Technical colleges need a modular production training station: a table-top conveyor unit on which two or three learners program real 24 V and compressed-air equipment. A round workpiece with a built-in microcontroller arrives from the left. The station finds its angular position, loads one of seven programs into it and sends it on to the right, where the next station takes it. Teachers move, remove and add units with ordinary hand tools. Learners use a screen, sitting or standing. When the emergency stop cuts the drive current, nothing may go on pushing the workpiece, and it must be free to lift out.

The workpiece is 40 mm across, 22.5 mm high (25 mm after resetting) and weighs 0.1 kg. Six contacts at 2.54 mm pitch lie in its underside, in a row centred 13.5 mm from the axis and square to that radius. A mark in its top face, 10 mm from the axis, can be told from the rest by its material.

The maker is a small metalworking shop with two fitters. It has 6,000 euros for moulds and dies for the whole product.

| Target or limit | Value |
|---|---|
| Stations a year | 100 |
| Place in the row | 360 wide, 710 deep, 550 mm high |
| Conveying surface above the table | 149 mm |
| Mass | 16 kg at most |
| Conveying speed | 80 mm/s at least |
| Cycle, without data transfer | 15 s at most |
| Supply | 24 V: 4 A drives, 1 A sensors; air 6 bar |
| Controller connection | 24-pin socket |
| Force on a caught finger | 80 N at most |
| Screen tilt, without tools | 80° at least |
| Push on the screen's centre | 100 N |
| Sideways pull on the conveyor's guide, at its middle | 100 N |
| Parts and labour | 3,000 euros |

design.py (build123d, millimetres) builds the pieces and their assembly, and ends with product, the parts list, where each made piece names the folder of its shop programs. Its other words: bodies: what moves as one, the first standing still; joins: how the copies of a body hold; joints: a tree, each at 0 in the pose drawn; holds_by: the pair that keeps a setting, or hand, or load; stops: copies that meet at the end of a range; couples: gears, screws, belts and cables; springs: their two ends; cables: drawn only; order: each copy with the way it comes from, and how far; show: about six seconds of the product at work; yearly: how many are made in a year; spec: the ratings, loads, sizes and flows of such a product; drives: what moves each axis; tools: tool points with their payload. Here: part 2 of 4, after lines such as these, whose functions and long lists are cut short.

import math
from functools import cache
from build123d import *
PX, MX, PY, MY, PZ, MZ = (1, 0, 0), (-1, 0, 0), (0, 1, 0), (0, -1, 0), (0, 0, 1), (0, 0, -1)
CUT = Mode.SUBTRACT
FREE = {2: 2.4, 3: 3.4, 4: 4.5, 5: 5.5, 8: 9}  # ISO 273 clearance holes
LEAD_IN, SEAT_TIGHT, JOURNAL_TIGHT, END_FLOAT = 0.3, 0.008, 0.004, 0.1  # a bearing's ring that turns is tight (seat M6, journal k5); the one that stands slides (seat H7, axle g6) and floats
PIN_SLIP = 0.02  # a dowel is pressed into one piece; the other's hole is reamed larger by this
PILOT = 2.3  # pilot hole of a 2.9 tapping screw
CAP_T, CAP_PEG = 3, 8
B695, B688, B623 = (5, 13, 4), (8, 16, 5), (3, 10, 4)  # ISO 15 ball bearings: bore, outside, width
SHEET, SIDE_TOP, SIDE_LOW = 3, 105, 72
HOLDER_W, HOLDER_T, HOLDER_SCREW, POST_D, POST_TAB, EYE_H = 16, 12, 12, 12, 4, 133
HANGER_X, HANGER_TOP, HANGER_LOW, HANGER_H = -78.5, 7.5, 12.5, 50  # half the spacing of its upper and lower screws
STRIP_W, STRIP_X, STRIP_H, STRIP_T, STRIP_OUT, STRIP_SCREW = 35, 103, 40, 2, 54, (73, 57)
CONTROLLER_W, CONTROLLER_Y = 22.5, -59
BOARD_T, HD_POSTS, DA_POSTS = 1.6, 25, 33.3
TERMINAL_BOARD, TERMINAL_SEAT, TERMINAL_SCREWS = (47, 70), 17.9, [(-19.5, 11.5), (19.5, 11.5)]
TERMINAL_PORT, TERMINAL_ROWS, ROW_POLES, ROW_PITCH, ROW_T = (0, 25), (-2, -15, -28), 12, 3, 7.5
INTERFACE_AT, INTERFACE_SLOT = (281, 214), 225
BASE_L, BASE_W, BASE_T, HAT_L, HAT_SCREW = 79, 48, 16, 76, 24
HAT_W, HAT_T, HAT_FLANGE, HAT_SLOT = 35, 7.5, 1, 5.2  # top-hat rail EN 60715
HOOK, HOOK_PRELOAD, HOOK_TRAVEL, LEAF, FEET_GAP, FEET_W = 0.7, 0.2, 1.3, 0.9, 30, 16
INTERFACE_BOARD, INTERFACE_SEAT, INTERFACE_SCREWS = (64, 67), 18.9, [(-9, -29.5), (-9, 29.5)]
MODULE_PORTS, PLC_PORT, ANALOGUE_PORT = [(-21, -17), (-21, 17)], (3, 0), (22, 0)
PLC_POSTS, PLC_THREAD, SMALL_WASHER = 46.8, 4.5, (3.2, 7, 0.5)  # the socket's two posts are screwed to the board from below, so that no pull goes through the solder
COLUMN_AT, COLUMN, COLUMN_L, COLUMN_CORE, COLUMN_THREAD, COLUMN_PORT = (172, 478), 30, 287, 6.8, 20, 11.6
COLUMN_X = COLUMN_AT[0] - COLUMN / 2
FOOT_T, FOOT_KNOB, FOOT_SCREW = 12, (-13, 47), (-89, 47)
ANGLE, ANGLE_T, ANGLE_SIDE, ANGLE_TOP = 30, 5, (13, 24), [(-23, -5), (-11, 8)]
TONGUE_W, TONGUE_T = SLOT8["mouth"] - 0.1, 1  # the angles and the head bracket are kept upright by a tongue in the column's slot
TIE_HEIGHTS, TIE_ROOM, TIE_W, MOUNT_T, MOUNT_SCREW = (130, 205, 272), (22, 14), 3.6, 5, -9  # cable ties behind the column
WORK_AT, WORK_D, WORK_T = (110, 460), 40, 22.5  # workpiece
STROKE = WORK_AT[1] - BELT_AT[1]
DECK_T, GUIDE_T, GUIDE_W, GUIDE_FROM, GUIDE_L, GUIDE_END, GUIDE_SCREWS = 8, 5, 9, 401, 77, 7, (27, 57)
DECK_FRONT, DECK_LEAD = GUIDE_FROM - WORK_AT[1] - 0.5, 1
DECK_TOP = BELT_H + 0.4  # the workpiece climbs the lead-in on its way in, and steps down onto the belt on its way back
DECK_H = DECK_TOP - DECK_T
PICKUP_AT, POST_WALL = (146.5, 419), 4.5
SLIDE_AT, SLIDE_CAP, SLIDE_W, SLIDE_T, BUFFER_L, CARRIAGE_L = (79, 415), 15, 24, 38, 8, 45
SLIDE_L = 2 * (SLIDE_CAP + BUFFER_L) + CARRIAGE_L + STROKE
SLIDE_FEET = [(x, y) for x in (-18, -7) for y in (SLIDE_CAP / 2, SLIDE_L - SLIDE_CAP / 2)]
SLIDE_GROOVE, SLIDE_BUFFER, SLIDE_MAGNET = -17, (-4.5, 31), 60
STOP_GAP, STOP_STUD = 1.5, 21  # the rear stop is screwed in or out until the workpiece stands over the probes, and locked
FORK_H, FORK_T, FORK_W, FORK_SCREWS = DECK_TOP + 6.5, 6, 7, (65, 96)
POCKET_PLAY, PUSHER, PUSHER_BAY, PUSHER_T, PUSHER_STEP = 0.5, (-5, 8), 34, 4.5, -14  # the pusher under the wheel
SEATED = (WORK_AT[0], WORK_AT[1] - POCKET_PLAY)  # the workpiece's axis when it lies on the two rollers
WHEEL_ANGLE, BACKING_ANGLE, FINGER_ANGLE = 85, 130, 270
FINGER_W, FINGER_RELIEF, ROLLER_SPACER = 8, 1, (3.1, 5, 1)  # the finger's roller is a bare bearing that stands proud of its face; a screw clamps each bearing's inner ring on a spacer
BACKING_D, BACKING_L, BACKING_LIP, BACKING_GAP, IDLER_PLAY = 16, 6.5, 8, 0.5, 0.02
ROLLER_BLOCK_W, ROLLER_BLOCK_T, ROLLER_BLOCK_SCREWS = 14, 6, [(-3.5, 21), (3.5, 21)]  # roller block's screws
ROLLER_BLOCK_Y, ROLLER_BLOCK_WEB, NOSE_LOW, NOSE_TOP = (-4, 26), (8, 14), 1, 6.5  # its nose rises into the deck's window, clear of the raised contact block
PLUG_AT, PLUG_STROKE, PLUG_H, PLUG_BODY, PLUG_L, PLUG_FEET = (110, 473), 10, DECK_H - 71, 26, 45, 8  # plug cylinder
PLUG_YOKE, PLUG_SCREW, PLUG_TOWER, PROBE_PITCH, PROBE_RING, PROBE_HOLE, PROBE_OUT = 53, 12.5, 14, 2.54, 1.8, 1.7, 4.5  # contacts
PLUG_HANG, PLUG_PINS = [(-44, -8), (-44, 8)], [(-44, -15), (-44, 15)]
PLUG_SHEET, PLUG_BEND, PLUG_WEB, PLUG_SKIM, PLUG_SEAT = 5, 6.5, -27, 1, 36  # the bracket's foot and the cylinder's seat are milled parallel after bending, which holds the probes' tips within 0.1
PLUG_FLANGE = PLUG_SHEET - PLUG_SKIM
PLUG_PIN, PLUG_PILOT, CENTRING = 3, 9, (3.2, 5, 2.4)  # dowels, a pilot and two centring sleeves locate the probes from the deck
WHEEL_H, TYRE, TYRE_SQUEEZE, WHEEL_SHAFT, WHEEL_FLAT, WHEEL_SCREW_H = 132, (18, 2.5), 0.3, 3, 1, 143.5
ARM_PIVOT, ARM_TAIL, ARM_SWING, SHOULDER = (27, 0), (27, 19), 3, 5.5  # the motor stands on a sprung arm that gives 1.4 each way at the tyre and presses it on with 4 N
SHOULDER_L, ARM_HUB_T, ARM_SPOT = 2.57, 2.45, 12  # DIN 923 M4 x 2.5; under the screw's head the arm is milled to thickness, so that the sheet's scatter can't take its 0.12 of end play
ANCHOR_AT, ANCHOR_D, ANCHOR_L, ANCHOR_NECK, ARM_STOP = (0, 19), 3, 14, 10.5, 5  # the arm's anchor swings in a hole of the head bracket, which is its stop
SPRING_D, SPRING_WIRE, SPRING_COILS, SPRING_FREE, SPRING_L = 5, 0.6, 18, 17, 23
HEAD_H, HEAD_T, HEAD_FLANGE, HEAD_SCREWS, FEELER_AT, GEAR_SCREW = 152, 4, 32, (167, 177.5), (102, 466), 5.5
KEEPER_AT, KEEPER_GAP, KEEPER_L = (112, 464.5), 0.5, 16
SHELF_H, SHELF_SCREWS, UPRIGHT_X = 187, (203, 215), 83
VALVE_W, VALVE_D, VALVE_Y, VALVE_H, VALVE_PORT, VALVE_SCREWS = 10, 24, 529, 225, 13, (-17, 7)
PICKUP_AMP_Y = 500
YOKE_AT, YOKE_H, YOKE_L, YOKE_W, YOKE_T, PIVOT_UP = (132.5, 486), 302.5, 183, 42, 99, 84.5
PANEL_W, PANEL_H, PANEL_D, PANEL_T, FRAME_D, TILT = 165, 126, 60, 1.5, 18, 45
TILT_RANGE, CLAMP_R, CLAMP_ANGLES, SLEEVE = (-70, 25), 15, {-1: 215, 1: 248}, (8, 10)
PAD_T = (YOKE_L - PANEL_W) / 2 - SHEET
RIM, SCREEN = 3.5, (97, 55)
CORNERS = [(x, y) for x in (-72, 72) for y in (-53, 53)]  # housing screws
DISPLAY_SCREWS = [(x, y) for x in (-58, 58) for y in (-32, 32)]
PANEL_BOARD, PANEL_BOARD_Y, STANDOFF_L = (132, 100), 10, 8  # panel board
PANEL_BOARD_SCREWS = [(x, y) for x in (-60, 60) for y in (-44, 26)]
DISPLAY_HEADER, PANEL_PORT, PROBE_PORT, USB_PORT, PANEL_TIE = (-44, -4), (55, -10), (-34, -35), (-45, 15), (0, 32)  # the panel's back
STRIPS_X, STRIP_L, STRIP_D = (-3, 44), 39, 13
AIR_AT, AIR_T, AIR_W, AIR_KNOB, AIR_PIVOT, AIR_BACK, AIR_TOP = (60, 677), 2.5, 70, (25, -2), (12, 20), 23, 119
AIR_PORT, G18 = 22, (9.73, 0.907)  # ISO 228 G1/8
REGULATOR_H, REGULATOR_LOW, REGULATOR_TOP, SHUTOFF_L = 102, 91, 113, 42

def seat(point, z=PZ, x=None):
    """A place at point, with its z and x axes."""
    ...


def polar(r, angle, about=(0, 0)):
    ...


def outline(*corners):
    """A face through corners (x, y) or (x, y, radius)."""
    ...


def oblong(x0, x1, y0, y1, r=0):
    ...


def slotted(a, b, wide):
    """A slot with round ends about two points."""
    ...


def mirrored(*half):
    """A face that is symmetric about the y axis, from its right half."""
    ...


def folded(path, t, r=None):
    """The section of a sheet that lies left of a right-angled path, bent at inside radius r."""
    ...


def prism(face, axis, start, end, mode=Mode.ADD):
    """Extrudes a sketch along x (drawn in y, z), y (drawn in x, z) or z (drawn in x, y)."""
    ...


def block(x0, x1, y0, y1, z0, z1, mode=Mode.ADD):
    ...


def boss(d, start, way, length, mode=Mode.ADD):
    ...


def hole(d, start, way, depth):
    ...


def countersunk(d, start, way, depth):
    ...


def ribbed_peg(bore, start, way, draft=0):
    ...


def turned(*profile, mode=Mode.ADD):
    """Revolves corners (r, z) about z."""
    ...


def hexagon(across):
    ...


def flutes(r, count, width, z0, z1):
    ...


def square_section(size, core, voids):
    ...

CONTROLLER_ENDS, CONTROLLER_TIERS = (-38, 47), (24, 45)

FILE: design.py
def make_controller():
    """Origin on top of the strip; its foot hooks under both edges."""
    (a, b), half = CONTROLLER_ENDS, CONTROLLER_W / 2
    with BuildPart() as p:
        prism(outline((a + 3, -3.5), (b - 3, -3.5), (b, 0), (b, 56), (b - 13, 67), (a + 13, 67), (a, 56), (a, 0)), "y", -half, half)
        prism(mirrored((STRIP_W / 2, 0), (STRIP_W / 2, -HAT_FLANGE), (STRIP_W / 2 - 0.5, -HAT_FLANGE), (STRIP_W / 2 + 0.6, -3.5)), "y", -half, half, CUT)
        for x in (-STRIP_W / 2 - 2.4, STRIP_W / 2 + 1.4):
            block(x, x + 1, -half, half, -3.5, 9, CUT)
        for x in (a, b - 7):
            for z in CONTROLLER_TIERS:
                block(x, x + 7, 1 - half, half - 1, z - 6, z + 10, CUT)
        for x in (a, b - 1):
            for z in (4, 8, 12):
                block(x, x + 1, 3 - half, half - 3, z, z + 1.5, CUT)
        for y in (-half, half - 0.4):  # the lid's seam dips in an arc on each side
            with BuildSketch(Plane.XZ.offset(-y)):
                with BuildLine():
                    seam = ThreePointArc((a + 18, 66), ((a + b) / 2, 57), (b - 18, 66))
                SlotArc(seam, 0.6)
            extrude(amount=-0.4, mode=CUT)
            for x, z in ((a + 9, 59), (b - 9, 59), (a + 4, 2), (b - 4, 2)):
                hole(2, (x, y, z), PY, 0.4)
        for x in (a + 14.5, b - 15):
            block(x, x + 0.5, -half, half, 66.6, 67, CUT)
    return p.part


@cache
def make_controller_terminal():
    """Four poles; the wires enter from +x."""
    with BuildPart() as p:
        prism(outline((0, -1), (7.5, -1), (7.5, 4), (4, 7), (0, 7)), "y", -10, 10)
        for y in (-7.5, -2.5, 2.5, 7.5):
            hole(2.4, (7.5, y, 1.4), MX, 2)
        for y in (-5, 0, 5):
            block(3, 8, y - 0.3, y + 0.3, 3.5, 7, CUT)
    return p.part


def make_terminal_carrier():
    """Its back lies on z = 0."""
    (w, l), top = TERMINAL_BOARD, TERMINAL_SEAT + 3
    with BuildPart() as p:
        prism(mirrored((25, 0), (25, 5), (32, 5), (38.5, 11), (38.5, 16), (37, top)), "x", -w / 2 - 2, w / 2 + 2)
        block(-w / 2 - 0.3, w / 2 + 0.3, -l / 2 - 0.3, l / 2 + 0.3, TERMINAL_SEAT, top, CUT)
        prism(mirrored((22.5, 2.5), (22.5, 7.5), (30.5, 7.5), (l / 2 - 1.2, 11), (l / 2 - 1.2, top)), "x", 1.2 - w / 2, w / 2 - 1.2, CUT)
        for x, y in TERMINAL_SCREWS:
            boss(7, (x, y, 2), PZ, TERMINAL_SEAT - 2)
            hole(PILOT, (x, y, TERMINAL_SEAT), MZ, 10)
        for x in (-HANGER_LOW, HANGER_LOW):
            hole(FREE[3], (x, 0, 0), PZ, 3)
    return p.part


def posts(at, apart, turn=0):
    """Holes for the two posts of a D-sub socket."""
    return [polar(side * apart / 2, turn, at) for side in (-1, 1)]


def board(size, screws):
    prism(oblong(-size[0] / 2, size[0] / 2, -size[1] / 2, size[1] / 2), "z", 0, BOARD_T)
    for x, y in screws:
        hole(3.2, (x, y, 0), PZ, BOARD_T)


def make_terminal_board():
    with BuildPart() as p:
        board(TERMINAL_BOARD, TERMINAL_SCREWS + posts(TERMINAL_PORT, HD_POSTS))
    return p.part


@cache
def make_terminal_row():
    half = (ROW_POLES * ROW_PITCH + 1) / 2
    with BuildPart() as p:
        prism(outline((-5.5, 0), (5.5, 0), (5.5, ROW_T - 3), (2.5, ROW_T), (-3, ROW_T), (-5.5, ROW_T - 2)), "x", -half, half)
        with Locations((0, -0.5, ROW_T)), GridLocations(ROW_PITCH, 0, ROW_POLES, 1):
            Hole(1, 2)
        block(1 - half, half - 1, 1.3, 2, ROW_T - 0.7, ROW_T, CUT)
    return p.part


def d_shell(long, wide, grow=0):
    return mirrored((long / 2 - 0.7 + grow, -wide / 2 - grow, 2), (long / 2 + 0.7 + grow, wide / 2 + grow, 2))


SOCKET_BASE, SOCKET_SHELL = 5, 6


@cache
def make_d_socket(apart, poles=15):
    """IEC 60807 D-sub socket: 9 poles in two rows or 15 in three with posts 25 apart, 15 in two rows with posts 33.3 apart."""
    top = SOCKET_BASE + SOCKET_SHELL
    with BuildPart() as p:
        prism(oblong(-apart / 2 - 3, apart / 2 + 3, -6.25, 6.25, 1), "z", 0, SOCKET_BASE)
        prism(d_shell(apart - 9, 7.8), "z", SOCKET_BASE, top)
        for x in (-apart / 2, apart / 2):
            boss(4.8, (x, 0, SOCKET_BASE), PZ, 5)
            hole(2.8, (x, 0, SOCKET_BASE + 5), MZ, 4)
        rows = [(-2, 5, 2.29, 0), (0, 5, 2.29, 0.6), (2, 5, 2.29, 0)] if (apart, poles) == (HD_POSTS, 15) else [(-1.42, poles // 2, 2.77, 0), (1.42, poles // 2 + 1, 2.77, 0)]
        for y, count, pitch, shift in rows:
            with Locations((shift, y, top)), GridLocations(pitch, 0, count, 1):
                Hole(0.55, 2)
    return p.part


HOOD, ANGLED_L, ANGLED_OUT, STRAIGHT_L = (33.5, 15.5), 20, (0, 20, 13), 40  # moulded hoods for D-sub shell size E


def plug_mouth(top):
    """The room for the socket's shell and posts, and the heads of the two jack screws."""
    prism(d_shell(16, 7.8, -0.02), "z", 0, SOCKET_SHELL, CUT)
    for x in (-HD_POSTS / 2, HD_POSTS / 2):
        hole(5, (x, 0, 0), PZ, 5)
        boss(5, (x, 0, top), PZ, 3)
        block(x - 0.4, x + 0.4, -2.5, 2.5, top + 2, top + 3, CUT)


@cache
def make_angled_plug(neck):
    """Moulded onto its cable, which leaves toward +y; origin on the socket's base."""
    with BuildPart() as p:
        prism(oblong(-HOOD[0] / 2, HOOD[0] / 2, -HOOD[1] / 2, HOOD[1] / 2, 3), "z", 0, ANGLED_L)
        chamfer(p.edges().group_by(Axis.Z)[-1], 1)
        boss(neck, ANGLED_OUT, MY, ANGLED_OUT[1])
        plug_mouth(ANGLED_L)
    return p.part


def make_straight_plug():
    """Moulded onto its cable; origin on the socket's base."""
    with BuildPart() as p:
        prism(mirrored((HOOD[0] / 2, 0), (HOOD[0] / 2, 15, 1.5), (9, 15), (7, 30, 2)), "y", -HOOD[1] / 2, HOOD[1] / 2)
        boss(10, (0, 0, 30), PZ, STRAIGHT_L - 30)
        plug_mouth(15)
    return p.part


USB_B = (12, 11, 16)


def make_usb_socket():
    """USB 2.0 type B, upright."""
    with BuildPart() as p:
        prism(oblong(-USB_B[0] / 2, USB_B[0] / 2, -USB_B[1] / 2, USB_B[1] / 2, 0.5), "z", 0, USB_B[2])
        prism(mirrored((4.2, -3.9), (4.2, 2.3), (2.8, 3.9)) - oblong(-2.8, 2.8, -1.6, 1.6), "z", USB_B[2] - 9, USB_B[2], CUT)
    return p.part


# ---------------------------------------------------------------- interface
HAT_Y, BASE_OFF = INTERFACE_AT[1] - INTERFACE_SLOT, 1.5


def make_interface_base():
    with BuildPart() as p:
        prism(oblong(-BASE_L / 2, BASE_L / 2, -BASE_W / 2, BASE_W / 2, 4), "z", 0, BASE_T)
        prism(oblong(-BASE_L, BASE_L, -BASE_W, BASE_W) - oblong(0.5 - BASE_L / 2, BASE_L / 2 - 0.5, 0.5 - BASE_W / 2, BASE_W / 2 - 0.5, 3.5), "z", 10, 11, CUT)
        for side in (-1, 1):
            block(side * 26 - 13.5, side * 26 + 13.5, -4, 4, -2.8, 0)  # tongues in the plate's slot
            for y0, y1 in ((-21, -6.5), (6.5, 21)):
                block(side * 15 - 13.5, side * 15 + 13.5, y0, y1, 0, BASE_T - 3, CUT)
            boss(10, (side * HAT_SCREW, HAT_Y, 0), PZ, BASE_T)
            hole(PILOT, (side * HAT_SCREW, HAT_Y, BASE_T), MZ, 11)
            hole(4, (side * 34, 18.5, BASE_T), MZ, 8)
        lug, behind = FEET_GAP / 2 - 0.4, HAT_Y + HAT_W / 2 + 0.5  # stands between the carrier's feet and stops it along the rail
        prism(oblong(-BASE_OFF - lug, lug - BASE_OFF, behind, behind + 5, 0.5), "z", BASE_T, BASE_T + 11)
        hole(FREE[5], (0, 0, 0), PZ, BASE_T)
        hole(9.5, (0, 0, BASE_T), MZ, BASE_T - 8)
    return p.part


def make_hat_rail():
    under = HAT_T - HAT_FLANGE
    with BuildPart() as p:
        prism(folded([(-HAT_W / 2, under), (-13.5, under), (-13.5, 0), (13.5, 0), (13.5, under), (HAT_W / 2, under)], HAT_FLANGE, 0.6), "x", -HAT_L / 2, HAT_L / 2)
        for side in (-1, 1):
            hole(FREE[3], (side * HAT_SCREW, 0, 0), PZ, HAT_FLANGE)
            prism(slotted((side * (HAT_L / 2 - 6), 0), (side * HAT_L / 2, 0), HAT_SLOT), "z", 0, HAT_FLANGE, CUT)
    return p.part


def make_interface_carrier():
    """Origin on top of the top-hat rail; each foot has a fixed hook behind, and in front one on two leaves, drawn into the rail's edge, with a tab for a screwdriver and a stop."""
    (w, l), top, edge = INTERFACE_BOARD, INTERFACE_SEAT + 3, HAT_W / 2
    jaw, inner, outer, bar = HOOK_PRELOAD - edge, -edge - 3 - LEAF, -31, -5
    with BuildPart() as p:
        prism(mirrored((31, 6.5), (38.5, 12), (38.5, 17), (36, top)), "x", -w / 2 - 2, w / 2 + 2)
        block(-w / 2 - 0.3, w / 2 + 0.3, -l / 2 - 0.3, l / 2 + 0.3, INTERFACE_SEAT, top, CUT)
        prism(mirrored((29.5, 8.5), (l / 2 - 1.2, 11), (l / 2 - 1.2, top)), "x", 1.2 - w / 2, w / 2 - 1.2, CUT)
        for x in (-FEET_GAP / 2 - FEET_W, FEET_GAP / 2):
            prism(outline((-16, 0), (edge, 0), (edge, -HAT_FLANGE), (edge - HOOK, -1.3), (edge + 0.5, -3.5), (edge + 2.5, -3.5), (edge + 2.5, 7), (-16, 7)), "x", x, x + FEET_W)
            prism(outline((jaw, 0), (jaw - 2.2, 0), (jaw - 2.2, bar), (-36.5, bar), (-36.5, bar + 2.5), (-38, bar + 2.5), (-38, bar - 1.5), (jaw - 1.2, bar - 1.5), (jaw + HOOK, -1.3), (jaw, -HAT_FLANGE)), "x", x, x + FEET_W)
            for y in (inner, outer):
                block(x, x + FEET_W, y, y + LEAF, bar, 7)
            block(x, x + FEET_W, inner - HOOK_TRAVEL - 3, inner - HOOK_TRAVEL, bar + 0.8, 7)
        for x, y in INTERFACE_SCREWS:
            boss(7, (x, y, 8), PZ, INTERFACE_SEAT - 8)
            hole(PILOT, (x, y, INTERFACE_SEAT), MZ, 9)
    return p.part


PLC_SCREWS = posts(PLC_PORT, PLC_POSTS, 90)


def make_interface_board():
    with BuildPart() as p:
        board(INTERFACE_BOARD, INTERFACE_SCREWS + [at for port in MODULE_PORTS for at in posts(port, HD_POSTS, 90)] + posts(ANALOGUE_PORT, DA_POSTS, 90) + PLC_SCREWS)
    return p.part


def make_plc_socket():
    """IEEE 488 24-pin socket, posts 46.8 apart: M3.5 from above for the plug's lock screws, M3 from below for the board."""
    with BuildPart() as p:
        prism(mirrored((18, -7.5, 2), (27.5, -3, 2), (27.5, 3, 2), (18, 7.5, 2)), "z", 0, 8)
        prism(oblong(-30, 30, -9, 9) - mirrored((17.8, -6.9, 2), (26.9, -2.6, 2), (26.9, 2.6, 2), (17.8, 6.9, 2)), "z", 4, 7, CUT)  # the neck under the flange
        prism(d_shell(35, 12, 0.6), "z", 8, 15)
        prism(d_shell(35, 12), "z", 9, 15, CUT)
        for x in (-PLC_POSTS / 2, PLC_POSTS / 2):
            prism(Pos(x, 0) * hexagon(6), "z", 8, 10.5)
            hole(3.5, (x, 0, PLC_THREAD), PZ, 6)
            hole(3, (x, 0, 0), PZ, PLC_THREAD)
    return p.part


def make_plc_insert():
    with BuildPart() as p:
        prism(d_shell(35, 12), "z", 9, 17)
        block(-14.5, 14.5, -2.2, 2.2, 11, 17, CUT)
    return p.part


# ---------------------------------------------------------------- column and programming module
def make_column():
    with BuildPart() as p:
        prism(square_section(COLUMN, COLUMN_CORE, (COLUMN_PORT, 4.1)), "z", 0, COLUMN_L)
        hole(8, (0, 0, 0), PZ, COLUMN_THREAD)
    return p.part


def make_column_cap():
    with BuildPart() as p:
        prism(oblong(-COLUMN / 2, COLUMN / 2, -COLUMN / 2, COLUMN / 2, 2), "z", 0, CAP_T)
        chamfer(p.edges().group_by(Axis.Z)[-1], 0.6)
        ribbed_peg(COLUMN_CORE, (0, 0, 0), MZ)
        chamfer(p.edges().group_by(Axis.Z)[0], 0.6)
        boss(3.7, (COLUMN_PORT, COLUMN_PORT, 0), MZ, 4)
        block(-COLUMN / 2, TONGUE_T + 0.4 - COLUMN / 2, -TONGUE_W / 2 - 0.4, TONGUE_W / 2 + 0.4, 0, CAP_T, CUT)  # passes the upper angle's tongue
    return p.part


FOOT_GRIP = 3.5


def make_foot():
    """Origin under the column."""
    with BuildPart() as p:
        prism(outline((-19, -19, 5), (19, -19, 5), (19, 22, 12), (2, 87, 18), (-123, 87, 16), (-123, 34, 16), (-19, 34, 10)), "z", 0, FOOT_T)
        hole(FREE[8], (0, 0, 0), PZ, FOOT_T)
        hole(14, (0, 0, 0), PZ, FOOT_T - FOOT_GRIP)
        hole(4, (COLUMN_PORT, COLUMN_PORT, 0), PZ, FOOT_T)
        for at in (FOOT_KNOB, FOOT_SCREW):
            hole(FREE[5], (*at, 0), PZ, FOOT_T)
    return p.part


def tongue(x, y):
    """Cuts a face back to x on both sides of a tongue that runs along z."""
    for near in (y + TONGUE_W / 2, y - TONGUE_W / 2 - COLUMN):
        block(x, x + TONGUE_T, near, near + COLUMN, -2 * COLUMN, 2 * COLUMN, CUT)


@cache
def make_angle(blank=False):
    """Origin at its upper edge, on the column's face."""
    tip, inside = TONGUE_T - ANGLE, TONGUE_T - ANGLE_T
    with BuildPart() as p:
        prism(outline((TONGUE_T, 0), (tip, 0), (tip, -ANGLE_T), (inside, -ANGLE_T), (inside, -ANGLE), (TONGUE_T, -ANGLE)), "y", -COLUMN / 2, COLUMN / 2)
        if blank:
            return p.part
        tongue(0, 0)
        for z in ANGLE_SIDE:
            hole(FREE[5], (TONGUE_T, 0, -z), MX, ANGLE_T)
        for x, y in ANGLE_TOP:
            hole(4, (x, y, 0), MZ, ANGLE_T)
    return p.part


def from_work(x, y):
    return x - WORK_AT[0], y - WORK_AT[1]


def moved(points, by):
    return [(x + by[0], y + by[1]) for x, y in points]


FINGER_AT, BACKING_AT = (polar((WORK_D + d) / 2, angle, SEATED) for d, angle in ((B623[1], FINGER_ANGLE), (BACKING_D, BACKING_ANGLE)))
WHEEL_AT = polar((WORK_D + TYRE[0]) / 2 + TYRE[1] - TYRE_SQUEEZE, WHEEL_ANGLE, SEATED)  # at work, pushed back by the workpiece
GUIDE_X = WORK_D / 2 + 1 + GUIDE_W
DECK_SCREWS = moved(ANGLE_TOP, (COLUMN_X, COLUMN_AT[1]))
GUIDE_HOLES = [(WORK_AT[0] + side * (GUIDE_X - GUIDE_W / 2), GUIDE_FROM + y) for side in (-1, 1) for y in GUIDE_SCREWS]


def make_deck():
    """Origin under the workpiece's working place."""
    front, left, back, right = DECK_FRONT, SLIDE_AT[0] - SLIDE_W - WORK_AT[0], SLIDE_AT[1] + SLIDE_L - WORK_AT[1], COLUMN_X - WORK_AT[0]
    lug = from_work(*PICKUP_AT)[0] + POST_D / 2 + POST_WALL
    with BuildPart() as p:
        prism(outline((-GUIDE_X - 1, front, 1), (GUIDE_X, front, 1), (GUIDE_X, -49.5, 1), (lug, -49.5, 6), (lug, -32, 6), (GUIDE_X + 2, -32, 2), (GUIDE_X + 2, 18, 2), (right, 18, 1), (right, 35, 1), (GUIDE_X, 35, 2), (GUIDE_X, 49, 3),
                      (-GUIDE_X, 49, 4), (-GUIDE_X, back, 2), (left, back, 2), (left, -47, 2), (-GUIDE_X - 1, -47, 1)), "z", 0, DECK_T)
        prism(outline((-27, 12, 2), (-19, 12, 1), (-19, 6, 2), (19, 6, 2), (19, 36, 2), (-27, 36, 2)), "z", 0, DECK_T, CUT)
        prism(outline((front, DECK_T - DECK_LEAD), (front + DECK_LEAD, DECK_T), (front, DECK_T)), "x", -2 * GUIDE_X, 2 * GUIDE_X, CUT)  # lead-in from the belt
        for at in DECK_SCREWS:
            countersunk(4, (*from_work(*at), DECK_T), MZ, DECK_T)
        for at in moved(SLIDE_FEET, SLIDE_AT):
            hole(FREE[4], (*from_work(*at), 0), PZ, DECK_T)
        for at in GUIDE_HOLES:
            hole(FREE[3], (*from_work(*at), 0), PZ, DECK_T)
        for at in moved(PLUG_HANG, PLUG_AT):
            hole(4, (*from_work(*at), 0), PZ, DECK_T)
        for at in moved(PLUG_PINS, PLUG_AT):
            hole(PLUG_PIN, (*from_work(*at), 0), PZ, DECK_T)
        for at in moved(ROLLER_BLOCK_SCREWS, BACKING_AT):
            hole(3, (*from_work(*at), 0), PZ, DECK_T)
        hole(POST_D, (*from_work(*PICKUP_AT), 0), PZ, DECK_T)
        hole(3, (*from_work(*PICKUP_AT), DECK_T / 2), PX, POST_D / 2 + POST_WALL)
    return p.part


@cache
def make_guide():
    """Its straight back lies on x = 0; the other one is the same, turned over."""
    with BuildPart() as p:
        prism(outline((0, 0, 0.5), (3, 0, 1), (GUIDE_W, 20, 20), (GUIDE_W, GUIDE_L - GUIDE_END), (GUIDE_W - GUIDE_END, GUIDE_L), (0, GUIDE_L, 1)), "z", -GUIDE_T / 2, GUIDE_T / 2)
        for y in GUIDE_SCREWS:
            hole(3, (GUIDE_W / 2, y, -GUIDE_T / 2), PZ, GUIDE_T)
    return p.part


def t_guide(play):
    return outline((-9, 16 - play), (-12 + play, 16 - play), (-12 + play, 13 - play), (-15 - play, 13 - play), (-15 - play, 25 + play), (-12 + play, 25 + play), (-12 + play, 22 + play), (-9, 22 + play))


REED = (3, 22, 4)
SLIDE_TOP = 34


def make_slide_cylinder():
    """Origin at the front cap's lower inner corner."""
    with BuildPart() as p:
        prism(oblong(-SLIDE_W + 0.5, -9.5, 4, SLIDE_TOP, 1.5), "y", SLIDE_CAP, SLIDE_L - SLIDE_CAP)
        prism(t_guide(0.05), "y", SLIDE_CAP, SLIDE_L - SLIDE_CAP, CUT)
        block(SLIDE_GROOVE - REED[0] / 2, SLIDE_GROOVE + REED[0] / 2, SLIDE_CAP, SLIDE_L - SLIDE_CAP, SLIDE_TOP - REED[2], SLIDE_TOP, CUT)
        for y, way in ((0, PY), (SLIDE_L, MY)):
            near, far = sorted((y, y + way[1] * SLIDE_CAP))
            prism(outline((-SLIDE_W, near, 1.5), (0, near, 1.5), (0, far, 1.5), (-SLIDE_W, far, 1.5)), "z", 0, SLIDE_T)
            hole(5, (SLIDE_GROOVE, (near + far) / 2, SLIDE_T), MZ, 5)
            hole(4, (SLIDE_BUFFER[0], y, SLIDE_BUFFER[1]), way, SLIDE_CAP)
            hole(5.5, (-18, y, 17), way, 2)
            prism(oblong(-10, -9.4, near, far) - oblong(-10, -9.4, near + 0.6, far - 0.6), "z", 0, SLIDE_T, CUT)
            block(-10, -9.4, near, far, SLIDE_T - 0.6, SLIDE_T, CUT)
        for x, y in SLIDE_FEET:
            hole(4, (x, y, 0), PZ, 10)
    return p.part


CARRIAGE_Y = SLIDE_CAP + BUFFER_L + STROKE


def make_slide_carriage():
    with BuildPart() as p:
        prism(oblong(-9.3, 1, 6, 36, 1), "y", CARRIAGE_Y, CARRIAGE_Y + CARRIAGE_L)
        prism(t_guide(0), "y", CARRIAGE_Y, CARRIAGE_Y + CARRIAGE_L)
        for y in FORK_SCREWS:
            hole(3, (1, WORK_AT[1] + y - SLIDE_AT[1], FORK_H + FORK_T / 2 - DECK_TOP), MX, 8)
    return p.part


def make_slide_stop():
    with BuildPart() as p:
        turned((0, -STOP_STUD), (1.6, -STOP_STUD), (2, 0.4 - STOP_STUD), (2, 0), (4.5, 0), (4.5, BUFFER_L - STOP_GAP, 1), (0, BUFFER_L - STOP_GAP))
        prism(hexagon(2), "z", -STOP_STUD, 2 - STOP_STUD, CUT)
    return p.part


def make_buffer():
    with BuildPart() as p:
        turned((0, -8), (2, -8), (2, 0), (4.5, 0), (4.5, BUFFER_L, 1), (0, BUFFER_L))
    return p.part


@cache
def make_reed_switch():
    with BuildPart() as p:
        block(-REED[0] / 2, REED[0] / 2, -REED[1] / 2, REED[1] / 2, -REED[2], 2.5)
        hole(2, (0, -7, 2.5), MZ, 1)
    return p.part


THROTTLE_OUT = (0, 17, 9)


@cache
def make_throttle():
    with BuildPart() as p:
        turned((0, -4), (2.5, -4), (2.5, 0), (4.5, 0), (4.5, 14.5, 1), (3, 14.5), (3, 17), (0, 17))
        block(-3, 3, -0.4, 0.4, 16, 17, CUT)
        boss(8, (0, 0, THROTTLE_OUT[2]), PY, THROTTLE_OUT[1] - 2)
        boss(9.5, THROTTLE_OUT, MY, 2)
        hole(4.1, THROTTLE_OUT, MY, 3)
    return p.part


POCKET_R, FORK_BACK = WORK_D / 2 + POCKET_PLAY, SLIDE_AT[0] + 1 - WORK_AT[0]


def make_fork():
    """Origin on the workpiece's axis. The pocket opens to +x, and its corner is tighter than the workpiece, which so meets only the rollers. The finger's roller draws the workpiece in, and the flat pusher returns it to the belt."""
    r, finger, end = POCKET_R, POCKET_R + FINGER_RELIEF, FORK_SCREWS[1] + 7
    (left, right), bay, bridge, out = PUSHER, PUSHER_BAY, PUSHER_BAY + FORK_W, finger + FINGER_W
    with BuildPart() as p:
        prism(outline((FORK_BACK, end, 1.5), (FORK_BACK, -out, r + FORK_W), (12, -out, 3.5), (12, -finger, 3.5), (-r, -finger, r - 2), (-r, bay, 6), (left, bay, 6), (left, r, 1.5), (right, r, 3.5), (right, bridge, 10), (-r, bridge, 5), (-r, end, 1.5)), "z", 0, FORK_T)
        block(PUSHER_STEP, right, r, bridge, PUSHER_T, FORK_T, CUT)  # passes under the wheel
        for y in FORK_SCREWS:
            hole(FREE[3], (FORK_BACK, y, FORK_T / 2), PX, -r - FORK_BACK)
        hole(3, (*from_work(*FINGER_AT), 0), PZ, FORK_T)
    return p.part


def roller_block_plan():
    return oblong(-ROLLER_BLOCK_W / 2, ROLLER_BLOCK_W / 2, *ROLLER_BLOCK_Y, 2)


def make_roller_block():
    """Origin on the roller's axis, level with the deck's underside."""
    half, (front, back) = ROLLER_BLOCK_W / 2, ROLLER_BLOCK_Y
    with BuildPart() as p:
        prism(roller_block_plan(), "z", -ROLLER_BLOCK_T, NOSE_TOP)
        block(-half, half, front, ROLLER_BLOCK_WEB[0], -ROLLER_BLOCK_T, NOSE_LOW, CUT)
        block(-half, half, ROLLER_BLOCK_WEB[1], back, 0, NOSE_TOP, CUT)
        hole(3, (0, 0, NOSE_LOW), PZ, NOSE_TOP - NOSE_LOW)
        for x, y in ROLLER_BLOCK_SCREWS:
            hole(FREE[3], (x, y, 0), MZ, ROLLER_BLOCK_T)
    return p.part


def backing_seat():
    r, deep = (B623[1] - SEAT_TIGHT) / 2, ROLLER_SPACER[2] - BACKING_GAP + B623[2]
    return [(r + LEAD_IN, 0), (r, LEAD_IN), (r, deep), (BACKING_LIP / 2, deep)]


def backing_rim():
    r = BACKING_D / 2
    return [(r - LEAD_IN, 0), (r, LEAD_IN), (r, BACKING_L - 0.5), (r - 0.5, BACKING_L)]


def make_backing_roller():
    """Its bearing is pressed in from below, up to the lip."""
    with BuildPart() as p:
        turned(*reversed(backing_seat()), *backing_rim(), (BACKING_LIP / 2, BACKING_L))
    return p.part


PLUG_CORNERS = [(x, y) for x in (-PLUG_FEET, PLUG_FEET) for y in (-PLUG_FEET, PLUG_FEET)]


def make_plug_bracket(blank=False):
    """Origin under the plug cylinder, on the floor of its seat."""
    top, half = DECK_H - PLUG_H, 20
    with BuildPart() as p:
        prism(folded([(half, PLUG_SKIM), (PLUG_WEB, PLUG_SKIM), (PLUG_WEB, top + PLUG_SKIM), (-53, top + PLUG_SKIM)], PLUG_SHEET, PLUG_BEND), "y", -half, half)
        fillet(p.edges().filter_by(Axis.Z).group_by(Axis.X)[0] + p.edges().filter_by(Axis.Z).group_by(Axis.X)[-1], 3)
        for x, y in PLUG_CORNERS:
            hole(FREE[4], (x, y, PLUG_SKIM), MZ, PLUG_SHEET)
        if blank:
            return p.part
        block(-53, PLUG_WEB, -half, half, top, top + PLUG_SKIM, CUT)
        hole(PLUG_SEAT, (0, 0, 0), PZ, PLUG_SKIM)
        for x, y in PLUG_HANG:
            hole(FREE[4], (x, y, top), MZ, PLUG_SHEET)
        for x, y in PLUG_PINS:
            hole(PLUG_PIN + PIN_SLIP, (x, y, top), MZ, PLUG_SHEET)
        hole(PLUG_PILOT, (0, 0, 0), MZ, PLUG_FLANGE)
    return p.part


PLUG_RODS, PLUG_PORTS, PLUG_GROOVES = [(-9, 4), (0, 6), (9, 4)], (7, 37), (-4, 4)


def make_plug_cylinder():
    half = PLUG_BODY / 2
    with BuildPart() as p:
        prism(oblong(-half, half, -half, half, 3), "z", 0, PLUG_L)
        boss(PLUG_PILOT - 0.04, (0, 0, 0), MZ, 2)
        chamfer(p.edges().group_by(Axis.Z)[0], LEAD_IN)
        for x, d in PLUG_RODS:
            hole(d + 0.06, (x, 0, PLUG_L), MZ, 34)
        for x, y in PLUG_CORNERS:
            hole(4, (x, y, 0), PZ, 9)
        for z in PLUG_PORTS:
            hole(5, (0, half, z), MY, 5)
        for y in PLUG_GROOVES:
            block(half - REED[2] + 2, half, y - REED[0] / 2, y + REED[0] / 2, 0, PLUG_L, CUT)
    return p.part


PROBES = [(k - 2.5) * PROBE_PITCH for k in range(6)]
CONTACT_L, CONTACT_W, CONTACT_FOOT, TOWER_L, CENTRING_DEEP = 34, 10, 8, 18, CENTRING[2] / 2 + 0.1
WIRE_ROOM, WIRE_ROOM_W, WIRE_ROOM_T, CABLE_GRIP = [(-5.5, -0.5), (5.5, -0.5)], 6, 6, (3.2, 2.7)
PROBE_BARREL, PROBE_IN = 1.36, 7.5  # probes and receptacles of the 100 mil series

def make_plug_yoke():
    with BuildPart() as p:
        prism(oblong(-CONTACT_L / 2, CONTACT_L / 2, -CONTACT_W / 2, CONTACT_W / 2, 2), "z", PLUG_YOKE - 7, PLUG_YOKE)
        for x, d in PLUG_RODS:
            boss(d, (x, 0, PLUG_L - 34), PZ, PLUG_YOKE - PLUG_L + 28)
        for x in (-PLUG_SCREW, PLUG_SCREW):
            hole(3, (x, 0, PLUG_YOKE), MZ, 7)
            hole(CENTRING[1], (x, 0, PLUG_YOKE), MZ, CENTRING_DEEP)
    return p.part


def make_contact_block():
    """The receptacles' crimped leads gather in the room under the tower. Screwed down, the block clamps their 3 mm cable in the notch behind."""
    with BuildPart() as p:
        prism(mirrored((CONTACT_L / 2, 0), (CONTACT_L / 2, CONTACT_FOOT), (TOWER_L / 2, CONTACT_FOOT), (TOWER_L / 2, PLUG_TOWER)), "y", -CONTACT_W / 2, CONTACT_W / 2)
        prism(slotted(*WIRE_ROOM, WIRE_ROOM_W), "z", 0, WIRE_ROOM_T, CUT)
        block(-CABLE_GRIP[0] / 2, CABLE_GRIP[0] / 2, 0, CONTACT_W / 2, 0, CABLE_GRIP[1], CUT)
        for x in PROBES:
            hole(PROBE_HOLE, (x, 0, PLUG_TOWER), MZ, PLUG_TOWER - WIRE_ROOM_T)
        for x in (-PLUG_SCREW, PLUG_SCREW):
            hole(FREE[3], (x, 0, 0), PZ, PLUG_TOWER)
            hole(CENTRING[1], (x, 0, 0), PZ, CENTRING_DEEP)
    return p.part


@cache
def make_receptacle():
    sleeve, ring, bore = PROBE_HOLE / 2 - 0.01, PROBE_RING / 2, PROBE_BARREL / 2 - 0.01
    with BuildPart() as p:
        turned((0, -11), (0.6, -11), (0.6, -8.5), (sleeve, -8), (sleeve, -3.5), (ring, -3), (ring, -1.5), (sleeve, -1.4), (sleeve, 0), (1, 0), (1, 0.5), (bore, 0.5), (bore, -PROBE_IN), (0, -PROBE_IN))
    return p.part


@cache
def make_probe():
    """A worn one is pulled out of its receptacle from above."""
    barrel = PROBE_BARREL / 2
    with BuildPart() as p:
        turned((0, -PROBE_IN), (barrel, -PROBE_IN, 0.4), (barrel, 0.5), (0.5, 0.5), (0.5, PROBE_OUT, 0.45), (0, PROBE_OUT))
    return p.part


def from_wheel(x, y):
    return x - WHEEL_AT[0], y - WHEEL_AT[1]


WALL_X, WALL_Y = from_wheel(COLUMN_X, COLUMN_AT[1])
GEAR_SCREWS = [(-GEAR_SCREW, GEAR_SCREW), (GEAR_SCREW, -GEAR_SCREW)]


def make_head_bracket(blank=False):
    """Origin on its underside, on the wheel's axis at work."""
    wall = WALL_X + TONGUE_T
    bend = wall - 2 * HEAD_T
    with BuildPart() as p:
        prism(folded([(bend - 2, 0), (wall, 0), (wall, HEAD_FLANGE)], HEAD_T), "y", WALL_Y - 8, WALL_Y + 14)
        fillet(p.edges().filter_by(Axis.X).group_by(Axis.Z)[-1], 3)
        prism(outline((-18, -34, 7), (21, -28, 6), (21, -7, 1.5), (bend - 2, WALL_Y - 8), (bend - 2, WALL_Y + 14), (34, 9, 3), (34, 25, 4), (-6, 25, 4), (-18, 13, 4)), "z", 0, HEAD_T)
        prism(slotted((-5, 5), (5, -5), 10), "z", 0, HEAD_T, CUT)  # for the motor's shaft and screws
        hole(4, (*ARM_PIVOT, 0), PZ, HEAD_T)
        hole(ARM_STOP, (*ARM_TAIL, 0), PZ, HEAD_T)
        hole(ANCHOR_D, (*ANCHOR_AT, 0), PZ, HEAD_T)
        hole(8, (*from_wheel(*FEELER_AT), 0), PZ, HEAD_T)
        hole(5, (*from_wheel(*KEEPER_AT), 0), PZ, HEAD_T)
        for h in HEAD_SCREWS:
            hole(FREE[5], (wall, WALL_Y, h - HEAD_H), MX, HEAD_T)
        if not blank:
            tongue(WALL_X, WALL_Y)
    return p.part


def make_wheel_arm(blank=False):
    """Origin on its underside, on the wheel's axis."""
    (x, y), half = ARM_TAIL, 5
    with BuildPart() as p:
        prism(outline((-8.5, -8.5, 1), (8.5, -8.5, 1), (12, -half, 3), (x + half, -half, 4.5), (x + half, y + half, 4.5), (x - half, y + half, 4.5), (x - half, half, 3), (12, half, 3), (8.5, 8.5, 1), (-8.5, 8.5, 1)), "z", 0, SHEET)
        hole(6.2, (0, 0, 0), PZ, SHEET)
        for at in GEAR_SCREWS:
            hole(FREE[2], (*at, 0), PZ, SHEET)
        hole(SHOULDER, (*ARM_PIVOT, 0), PZ, SHEET)
        hole(ANCHOR_D, (*ARM_TAIL, 0), PZ, SHEET)
        if not blank:
            hole(ARM_SPOT, (*ARM_PIVOT, ARM_HUB_T), PZ, SHEET)
    return p.part


def make_wheel_spring():
    """Pulls; its hooks lie in the necks of the two anchors."""
    with BuildPart() as p:
        turned((SPRING_D / 2 - SPRING_WIRE, 0), (SPRING_D / 2, 0), (SPRING_D / 2, SPRING_L), (SPRING_D / 2 - SPRING_WIRE, SPRING_L))
    return p.part


GEAR_BOX, GEAR_TOP, GEAR_TAGS = 21, 36, [(-4, 4), (4, -4)]


def make_wheel_motor():
    with BuildPart() as p:
        prism(oblong(-8.5, 8.5, -8.5, 8.5, 1), "z", 0, GEAR_BOX)
        boss(16, (0, 0, GEAR_BOX), PZ, GEAR_TOP - GEAR_BOX)
        boss(5, (0, 0, GEAR_TOP), PZ, 1.5)
        boss(6, (0, 0, 0), MZ, 2)
        hole(WHEEL_SHAFT + 0.04, (0, 0, -2), PZ, 12)
        for x, y in GEAR_SCREWS:
            hole(2, (x, y, 0), PZ, 5)
        for x, y in GEAR_TAGS:
            block(x - 1, x + 1, y - 0.3, y + 0.3, GEAR_TOP, GEAR_TOP + 3)
    return p.part


def make_wheel_motor_shaft():
    with BuildPart() as p:
        boss(WHEEL_SHAFT, (0, 0, 10), MZ, 31)
        block(WHEEL_FLAT, 2, -2, 2, -21, -10, CUT)
    return p.part


WHEEL_D, WHEEL_T, HUB_D, WHEEL_HUB = 21, 5, 9, 17.5


def wheel_profile():
    root, bore, rim, hub, half, groove = TYRE[0] / 2, WHEEL_SHAFT / 2, WHEEL_D / 2, HUB_D / 2, WHEEL_T / 2, TYRE[1] / 2
    return [(bore, -half), (rim - 0.3, -half), (rim, 0.3 - half), (rim, -groove), (root, -groove), (root, groove), (rim, groove), (rim, half - 0.3), (rim - 0.3, half), (hub, half), (hub, WHEEL_HUB - 0.4), (hub - 0.4, WHEEL_HUB), (bore, WHEEL_HUB)]


def make_wheel():
    with BuildPart() as p:
        turned(*wheel_profile())
        hole(3, (-HUB_D / 2, 0, WHEEL_SCREW_H - WHEEL_H), PX, HUB_D)
    return p.part


def make_tyre():
    with BuildPart() as p:
        Torus((TYRE[0] + TYRE[1]) / 2, TYRE[1] / 2)
    return p.part


FEELER_H, FEELER_L = DECK_TOP + WORK_T + 1, 56.5


def make_orientation_sensor():
    with BuildPart() as p:
        turned((0, 0), (3.4, 0), (3.4, 4), (4, 4), (4, 36), (3.6, 36), (3.6, FEELER_L), (4, FEELER_L), (4, FEELER_L + 6), (0, FEELER_L + 6))
    return p.part


def make_sensor_plug():
    with BuildPart() as p:
        turned((4, 0), (4.6, 0), (4.6, 14), (2.6, 28), (0, 28), (0, 6), (4, 6))
    return p.part


def make_valve_bracket():
    """Origin on its underside, on the wheel's axis."""
    left, bend = UPRIGHT_X - WHEEL_AT[0], WALL_X - 2 * SHEET
    with BuildPart() as p:
        prism(folded([(left, 10), (left, 0), (left + 10, 0)], SHEET), "y", -13, 25)
        prism(outline((-13, 10), (VALVE_Y - WHEEL_AT[1] + 13, 10, 2), (VALVE_Y - WHEEL_AT[1] + 13, 51, 2), (-13, 51, 2)), "x", left, left + SHEET)
        prism(folded([(bend - 2, 0), (WALL_X, 0), (WALL_X, 35)], SHEET), "y", WALL_Y - 8, WALL_Y + 14)
        prism(outline((left + 10, -13), (24, -13, 2), (bend - 2, WALL_Y - 8), (bend - 2, WALL_Y + 14), (26, WALL_Y + 14, 3), (12, 25, 3), (left + 10, 25)), "z", 0, SHEET)
        prism(slotted((0, -1.5), (0, 1.5), 17), "z", 0, SHEET, CUT)  # the motor swings in it
        for h in SHELF_SCREWS:
            hole(FREE[5], (WALL_X, WALL_Y, h - SHELF_H), MX, SHEET)
        for z in VALVE_SCREWS:
            hole(3, (left, VALVE_Y - WHEEL_AT[1], VALVE_H + z - SHELF_H), PX, SHEET)
        for y in (-HANGER_LOW, HANGER_LOW):
            hole(3, (left, PICKUP_AMP_Y + y - WHEEL_AT[1], VALVE_H - SHELF_H), PX, SHEET)
    return p.part


VALVE_HALF, COIL_L = 25, 22


@cache
def make_valve(coils):
    """Stands upright: supply and exhausts in front, working ports behind."""
    w, d = VALVE_W / 2, VALVE_D / 2
    with BuildPart() as p:
        block(-w, w, -d, d, -VALVE_HALF, VALVE_HALF)
        for z in (VALVE_HALF, -VALVE_HALF - COIL_L)[:coils]:
            prism(oblong(0.2 - w, w - 0.2, 2 - d, d - 2, 1), "z", z, z + COIL_L)
        for z in (-VALVE_PORT, 0, VALVE_PORT):
            hole(5, (0, -d, z), PY, 5)
        for z in (-VALVE_PORT, VALVE_PORT):
            hole(5, (0, d, z), MY, 5)
        for z in VALVE_SCREWS:
            hole(FREE[3], (-w, 0, z), PX, VALVE_W)
    return p.part


@cache
def make_silencer():
    with BuildPart() as p:
        prism(hexagon(7), "z", 0, 3)
        turned((0, -4), (2.5, -4), (2.5, 2), (3.3, 2), (2.8, 12, 1), (0, 12))
    return p.part


FITTING_L = 14


@cache
def make_fitting():
    with BuildPart() as p:
        prism(hexagon(8), "z", 0, 4)
        turned((0, -4), (2.5, -4), (2.5, 2), (3.9, 2), (3.9, FITTING_L - 2), (4.4, FITTING_L - 2), (4.4, FITTING_L), (2.05, FITTING_L), (2.05, FITTING_L - 3), (0, FITTING_L - 3))
    return p.part


ELBOW_OUT = (0, 13, 18)


@cache
def make_elbow():
    with BuildPart() as p:
        turned((0, -4), (2.5, -4), (2.5, 0), (3.7, 0), (3.7, ELBOW_OUT[2] + 4.3, 2), (0, ELBOW_OUT[2] + 4.3))
        boss(8.4, (0, 0, ELBOW_OUT[2]), PY, ELBOW_OUT[1] - 2)
        boss(9.6, ELBOW_OUT, MY, 2)
        hole(4.1, ELBOW_OUT, MY, 3)
    return p.part


# ---------------------------------------------------------------- panel
BACK, SEAM, FRONT = -PANEL_D / 2, PANEL_D / 2 - FRAME_D, PANEL_D / 2
BOARD_Z = BACK + STANDOFF_L
YOKE_SLOT = COLUMN_AT[1] + ANGLE_TOP[0][1] - YOKE_AT[1]


def make_yoke():
    half = YOKE_L / 2
    with BuildPart() as p:
        prism(folded([(-half, YOKE_T), (-half, 0), (half, 0), (half, YOKE_T)], SHEET), "y", -YOKE_W / 2, YOKE_W / 2)
        fillet(p.edges().filter_by(Axis.X).group_by(Axis.Z)[-1], 4)
        with BuildSketch(), Locations((0, YOKE_SLOT), (0, COLUMN_AT[1] + ANGLE_TOP[1][1] - YOKE_AT[1])):
            SlotOverall(148, FREE[4])
        extrude(amount=SHEET, mode=CUT)
        for side, angle in CLAMP_ANGLES.items():
            with BuildSketch(Plane.YZ):
                with BuildLine():
                    swing = CenterArc((0, PIVOT_UP), CLAMP_R, angle + TILT_RANGE[0], TILT_RANGE[1] - TILT_RANGE[0])
                SlotArc(swing, 5.3)
            extrude(amount=side * half, mode=CUT)
        hole(SLEEVE[0] + 0.2, (-half, 0, PIVOT_UP), PX, YOKE_L)
    return p.part


@cache
def make_friction_pad():
    """Lies between the housing and the yoke, under the tilt knob."""
    with BuildPart() as p:
        with BuildSketch(), Locations((CLAMP_R / 2, 0)):
            SlotCenterToCenter(CLAMP_R, 14.5)
        extrude(amount=PAD_T)
        hole(SLEEVE[0] + 0.3, (0, 0, 0), PZ, PAD_T)
        hole(FREE[5], (CLAMP_R, 0, 0), PZ, PAD_T)
    return p.part


def make_housing():
    """Origin on the pivot, in the middle of the panel; z points to the viewer."""
    w, h, bend = PANEL_W / 2, PANEL_H / 2, 2 * PANEL_T + 0.5
    with BuildPart() as p:
        prism(folded([(-w, SEAM), (-w, BACK), (w, BACK), (w, SEAM)], PANEL_T), "y", bend - h, h - bend)
        prism(folded([(-h, SEAM), (-h, BACK), (h, BACK), (h, SEAM)], PANEL_T), "x", bend - w, w - bend)
        for x in (-w, w - PANEL_T):
            block(x, x + PANEL_T, -h, h, BACK + bend + 1, SEAM)  # the side flanges close the corners
        hole(5.4, (-w, 0, 0), PX, PANEL_W)
        for side, angle in CLAMP_ANGLES.items():
            hole(6.4, (0, *polar(CLAMP_R, angle - TILT)), (side, 0, 0), w)
        for x in STRIPS_X:
            block(x - STRIP_L / 2 - 0.5, x + STRIP_L / 2 + 0.5, h - PANEL_T, h, BOARD_Z + BOARD_T - 0.5, BOARD_Z + BOARD_T + STRIP_D + 0.5, CUT)
        for x, y in CORNERS:
            hole(FREE[3], (x, y, BACK), PZ, PANEL_T)
        for x, y in PANEL_BOARD_SCREWS:
            hole(4.2, (x, y + PANEL_BOARD_Y, BACK), PZ, PANEL_T)
        for (x, y), (wide, high) in ((PANEL_PORT, HOOD[::-1]), (PROBE_PORT, HOOD), (USB_PORT, USB_B[:2])):  # the plugs' hoods pass through
            prism(oblong(x - wide / 2 - 1, x + wide / 2 + 1, y + PANEL_BOARD_Y - high / 2 - 1, y + PANEL_BOARD_Y + high / 2 + 1, 1.5), "z", BACK, BACK + PANEL_T, CUT)
        hole(5.4, (PANEL_TIE[0], PANEL_TIE[1] + MOUNT_SCREW, BACK), PZ, PANEL_T)
    return p.part


LEDGE, DISPLAY_Z = FRONT - 1 - PANEL_T, FRONT - 11


def make_front_frame():
    w, h = PANEL_W / 2, PANEL_H / 2
    with BuildPart() as p:
        prism(oblong(-w, w, -h, h, 1.5), "z", SEAM, FRONT)
        chamfer(p.edges().group_by(Axis.Z)[-1], 0.8)
        prism(oblong(RIM - w, w - RIM, RIM - h, h - RIM, 1), "z", LEDGE, FRONT, CUT)
        block(2.5 - w, w - 2.5, 2.5 - h, h - 2.5, SEAM, LEDGE - 2, CUT)
        block(-54, 54, -33.5, 33.5, SEAM, FRONT, CUT)
        for x, y in CORNERS:
            boss(9, (x, y, LEDGE - 1), MZ, LEDGE - 1 - BACK - PANEL_T)
            hole(4, (x, y, BACK), PZ, 10)
        for x, y in DISPLAY_SCREWS:
            boss(7, (x, y, DISPLAY_Z), PZ, LEDGE - 1 - DISPLAY_Z)
            hole(PILOT, (x, y, DISPLAY_Z), PZ, LEDGE - DISPLAY_Z)
    return p.part


def make_fascia():
    w, h = PANEL_W / 2 - RIM - 0.3, PANEL_H / 2 - RIM - 0.3
    with BuildPart() as p:
        prism(oblong(-w, w, -h, h, 1), "z", 0, PANEL_T)
        prism(oblong(-SCREEN[0] / 2, SCREEN[0] / 2, -SCREEN[1] / 2, SCREEN[1] / 2, 1), "z", 0, PANEL_T, CUT)
    return p.part


def make_display():
    with BuildPart() as p:
        prism(oblong(-62, 62, -36, 36, 3), "z", -BOARD_T, 0)
        block(-53, 53, -32.5, 32.5, 0, LEDGE - DISPLAY_Z - 0.3)
        prism(oblong(0.4 - SCREEN[0] / 2, SCREEN[0] / 2 - 0.4, 0.4 - SCREEN[1] / 2, SCREEN[1] / 2 - 0.4, 1), "z", 0, LEDGE - DISPLAY_Z + 0.7)
        block(-50, -38, -5, 5, -6, -BOARD_T)
        for x, y in DISPLAY_SCREWS:
            hole(3.2, (x, y, 0), MZ, BOARD_T)
    return p.part


def make_panel_board():
    with BuildPart() as p:
        board(PANEL_BOARD, PANEL_BOARD_SCREWS + posts(PANEL_PORT, HD_POSTS, 90) + posts(PROBE_PORT, HD_POSTS))
        for x, y in posts(USB_PORT, USB_B[0]):  # the shell's legs
            hole(2.3, (x, y, 0), PZ, BOARD_T)
    return p.part


@cache
def make_strip_header():
    """Stands at the board's edge, y = 0, and opens to +y."""
    with BuildPart() as p:
        block(-STRIP_L / 2, STRIP_L / 2, -12, 0, 0, STRIP_D)
        block(1.5 - STRIP_L / 2, STRIP_L / 2 - 1.5, -7, 0, 2, STRIP_D - 2, CUT)
    return p.part


STRIP_POLES, STRIP_POLE_PITCH, STRIP_ENTRY = 10, 3.5, 12


@cache
def make_strip_plug():
    """Ten poles in three rows, for signals, 24 V and 0 V; the wires enter from behind."""
    with BuildPart() as p:
        prism(oblong(-STRIP_L / 2, STRIP_L / 2, 0, STRIP_D, 1.5), "y", 0, 18)
        chamfer(p.edges().group_by(Axis.Y)[-1], 1.2)
        block(1.5 - STRIP_L / 2, STRIP_L / 2 - 1.5, -7, 0, 1.98, STRIP_D - 1.98)
        with Locations(seat((0, STRIP_ENTRY, 0), MZ)), GridLocations(STRIP_POLE_PITCH, STRIP_POLE_PITCH, STRIP_POLES, 3):
            Hole(1.3, 2)
    return p.part


# ---------------------------------------------------------------- air unit
def make_air_base():
    """Origin under the regulator."""
    half, (y, z) = AIR_W / 2, AIR_PIVOT
    with BuildPart() as p:
        prism(folded([(-half, z), (-half, 0), (half, 0), (half, z)], AIR_T), "y", y - 8, y + 8)
        for x in (-half, half - AIR_T):
            boss(16, (x, y, z), PX, AIR_T)
        prism(mirrored((half - 3, -22, 5), (half - 3, y - 11, 1), (half - 7.5, y - 11, 1), (half - 7.5, y + 8)), "z", 0, AIR_T)
        hole(5.4, (0, y, z), MX, half)
        hole(FREE[4], (0, y, z), PX, half)
        for side in (-1, 1):
            hole(FREE[4], (side * AIR_KNOB[0], AIR_KNOB[1], 0), PZ, AIR_T)
    return p.part


def make_air_bracket():
    half, (y, z) = AIR_W / 2 - AIR_T, AIR_PIVOT
    with BuildPart() as p:
        prism(folded([(half, y - 8), (half, AIR_BACK), (-half, AIR_BACK), (-half, y - 8)], AIR_T), "z", z - 8, z + 8)
        fillet(p.edges().filter_by(Axis.X).group_by(Axis.Y)[0], 5)
        prism(mirrored((half - 7.5, z + 8), (half - 7.5, z + 11, 1), (half - 2, z + 11, 1), (half - 2, 40, 10), (19, AIR_TOP - 20, 10), (19, AIR_TOP - 8)), "y", AIR_BACK - AIR_T, AIR_BACK)
        prism(folded([(AIR_BACK, AIR_TOP - 8), (AIR_BACK, AIR_TOP), (0, AIR_TOP)], AIR_T), "x", -19, 19)
        boss(38, (0, 0, AIR_TOP), MZ, AIR_T)
        hole(22.4, (0, 0, AIR_TOP), MZ, AIR_T)
        hole(FREE[4], (0, y, z), MX, half)
        hole(5.4, (0, y, z), PX, half)
    return p.part


def make_regulator():
    with BuildPart() as p:
        prism(oblong(-31, 31, -12, 12, 1.5), "z", REGULATOR_LOW, REGULATOR_TOP)
        turned((0, 50), (10.5, 50, 5), (10.5, REGULATOR_LOW + 1), (11.5, REGULATOR_LOW + 1), (11.5, REGULATOR_TOP), (13, REGULATOR_TOP), (13, AIR_TOP - AIR_T), (11, AIR_TOP - AIR_T), (11, AIR_TOP + 5), (4, AIR_TOP + 5), (4, AIR_TOP + 20), (0, AIR_TOP + 20))
        boss(6, (0, 0, 50), MZ, 8)
        hole(G18[0], (0, -12, REGULATOR_H), PY, 11)
        for side in (-1, 1):
            hole(G18[0], (side * AIR_PORT, 0, REGULATOR_LOW), PZ, 8)
            for y in (-8, 8):
                boss(4.5, (side * 31, y, REGULATOR_H), (side, 0, 0), 1.5)
                with Locations((side * 32.5, y, REGULATOR_H)):  # the screws' cross recesses
                    Box(2, 2.6, 0.6, mode=CUT)
                    Box(2, 0.6, 2.6, mode=CUT)
            prism(oblong(-13, 13, REGULATOR_LOW - 1, REGULATOR_TOP) - oblong(-11.6, 11.6, REGULATOR_LOW + 0.4, REGULATOR_TOP - 0.4), "x", side * 14 - 0.2, side * 14 + 0.2, CUT)  # seam of the port block
    return p.part


def make_regulator_knob():
    with BuildPart() as p:
        turned((4, 0), (10.8, 0), (10.4, 24, 1.5), (0, 25), (0, 15), (4, 15))
        flutes(10.8, 16, 1, 9, 25)
    return p.part


def make_regulator_nut():
    with BuildPart() as p:
        prism(hexagon(24), "z", 0, 4.5)
        boss(27.6, (0, 0, 0), PZ, 1.2)
        turned((11, 0), (13.8, 0), (13.8, 3.5), (12.8, 4.5), (11, 4.5), mode=Mode.INTERSECT)
    return p.part


GAUGE_D, GAUGE_NECK, GAUGE_DIAL = 39, 8, 29


def make_gauge_stem():
    with BuildPart() as p:
        block(-7, 7, -7, 7, 0, GAUGE_NECK)
        turned((1, -10), (2, -10), (2, -8), (G18[0] / 2 - 0.45, -8), (G18[0] / 2, -7.55), (G18[0] / 2, 0), (1, 0))
    return p.part


def make_gauge_case():
    r = GAUGE_D / 2
    with BuildPart() as p:
        turned((0, GAUGE_NECK), (r - 0.5, GAUGE_NECK, 2), (r - 0.5, GAUGE_DIAL - 1), (r, GAUGE_DIAL - 1), (r, GAUGE_DIAL + 5, 0.9), (r - 2, GAUGE_DIAL + 5), (r - 2, GAUGE_DIAL), (0, GAUGE_DIAL))
    return p.part


def make_gauge_dial():
    with BuildPart() as p:
        boss(GAUGE_D - 4, (0, 0, GAUGE_DIAL), PZ, 3)
        with Locations((0, 0, GAUGE_DIAL + 3)), PolarLocations(0.37 * GAUGE_D, 11, -45, 270, endpoint=True):
            Box(2.6, 0.5, 0.8, mode=CUT)
        boss(1.6, (0, 0, GAUGE_DIAL + 3), PZ, 1.2)
    return p.part


def make_gauge_pointer():
    with BuildPart() as p:
        boss(4, (0, 0, GAUGE_DIAL + 3), PZ, 1.2)
        prism(outline((-1, -5), (1, -5), (0.2, 14), (-0.2, 14)), "z", GAUGE_DIAL + 3.3, GAUGE_DIAL + 3.8)
        hole(1.6, (0, 0, GAUGE_DIAL + 3), PZ, 1.2)
    return p.part


SHUTOFF_AXIS = -23


def make_shutoff_valve():
    """Hangs from its inlet thread."""
    with BuildPart() as p:
        turned((0, 7), (G18[0] / 2, 7), (G18[0] / 2, 0), (7, 0), (7, -8), (7.5, -8), (7.5, -SHUTOFF_L), (0, -SHUTOFF_L))
        prism(oblong(-9, 7.5, -11, 11, 3), "z", SHUTOFF_AXIS - 13, SHUTOFF_AXIS + 13)
        boss(15, (0, -14, SHUTOFF_AXIS), PY, 5)
        hole(G18[0], (0, 0, -SHUTOFF_L), PZ, 7)
    return p.part


def make_shutoff_handle():
    with BuildPart() as p:
        boss(17, (0, -14, SHUTOFF_AXIS), MY, 9)
        with Locations(seat((0, -19.5, SHUTOFF_AXIS), MY)), PolarLocations(8.5, 20):
            Box(0.7, 0.7, 7, rotation=(0, 0, 45), mode=CUT)
        prism(outline((-3.5, SHUTOFF_AXIS + 8, 2), (-2, SHUTOFF_AXIS - 20, 1.5), (2, SHUTOFF_AXIS - 20, 1.5), (3.5, SHUTOFF_AXIS + 8, 2)), "y", -27, -18)
    return p.part


AIR_ELBOW_OUT = (0, -20, -14)
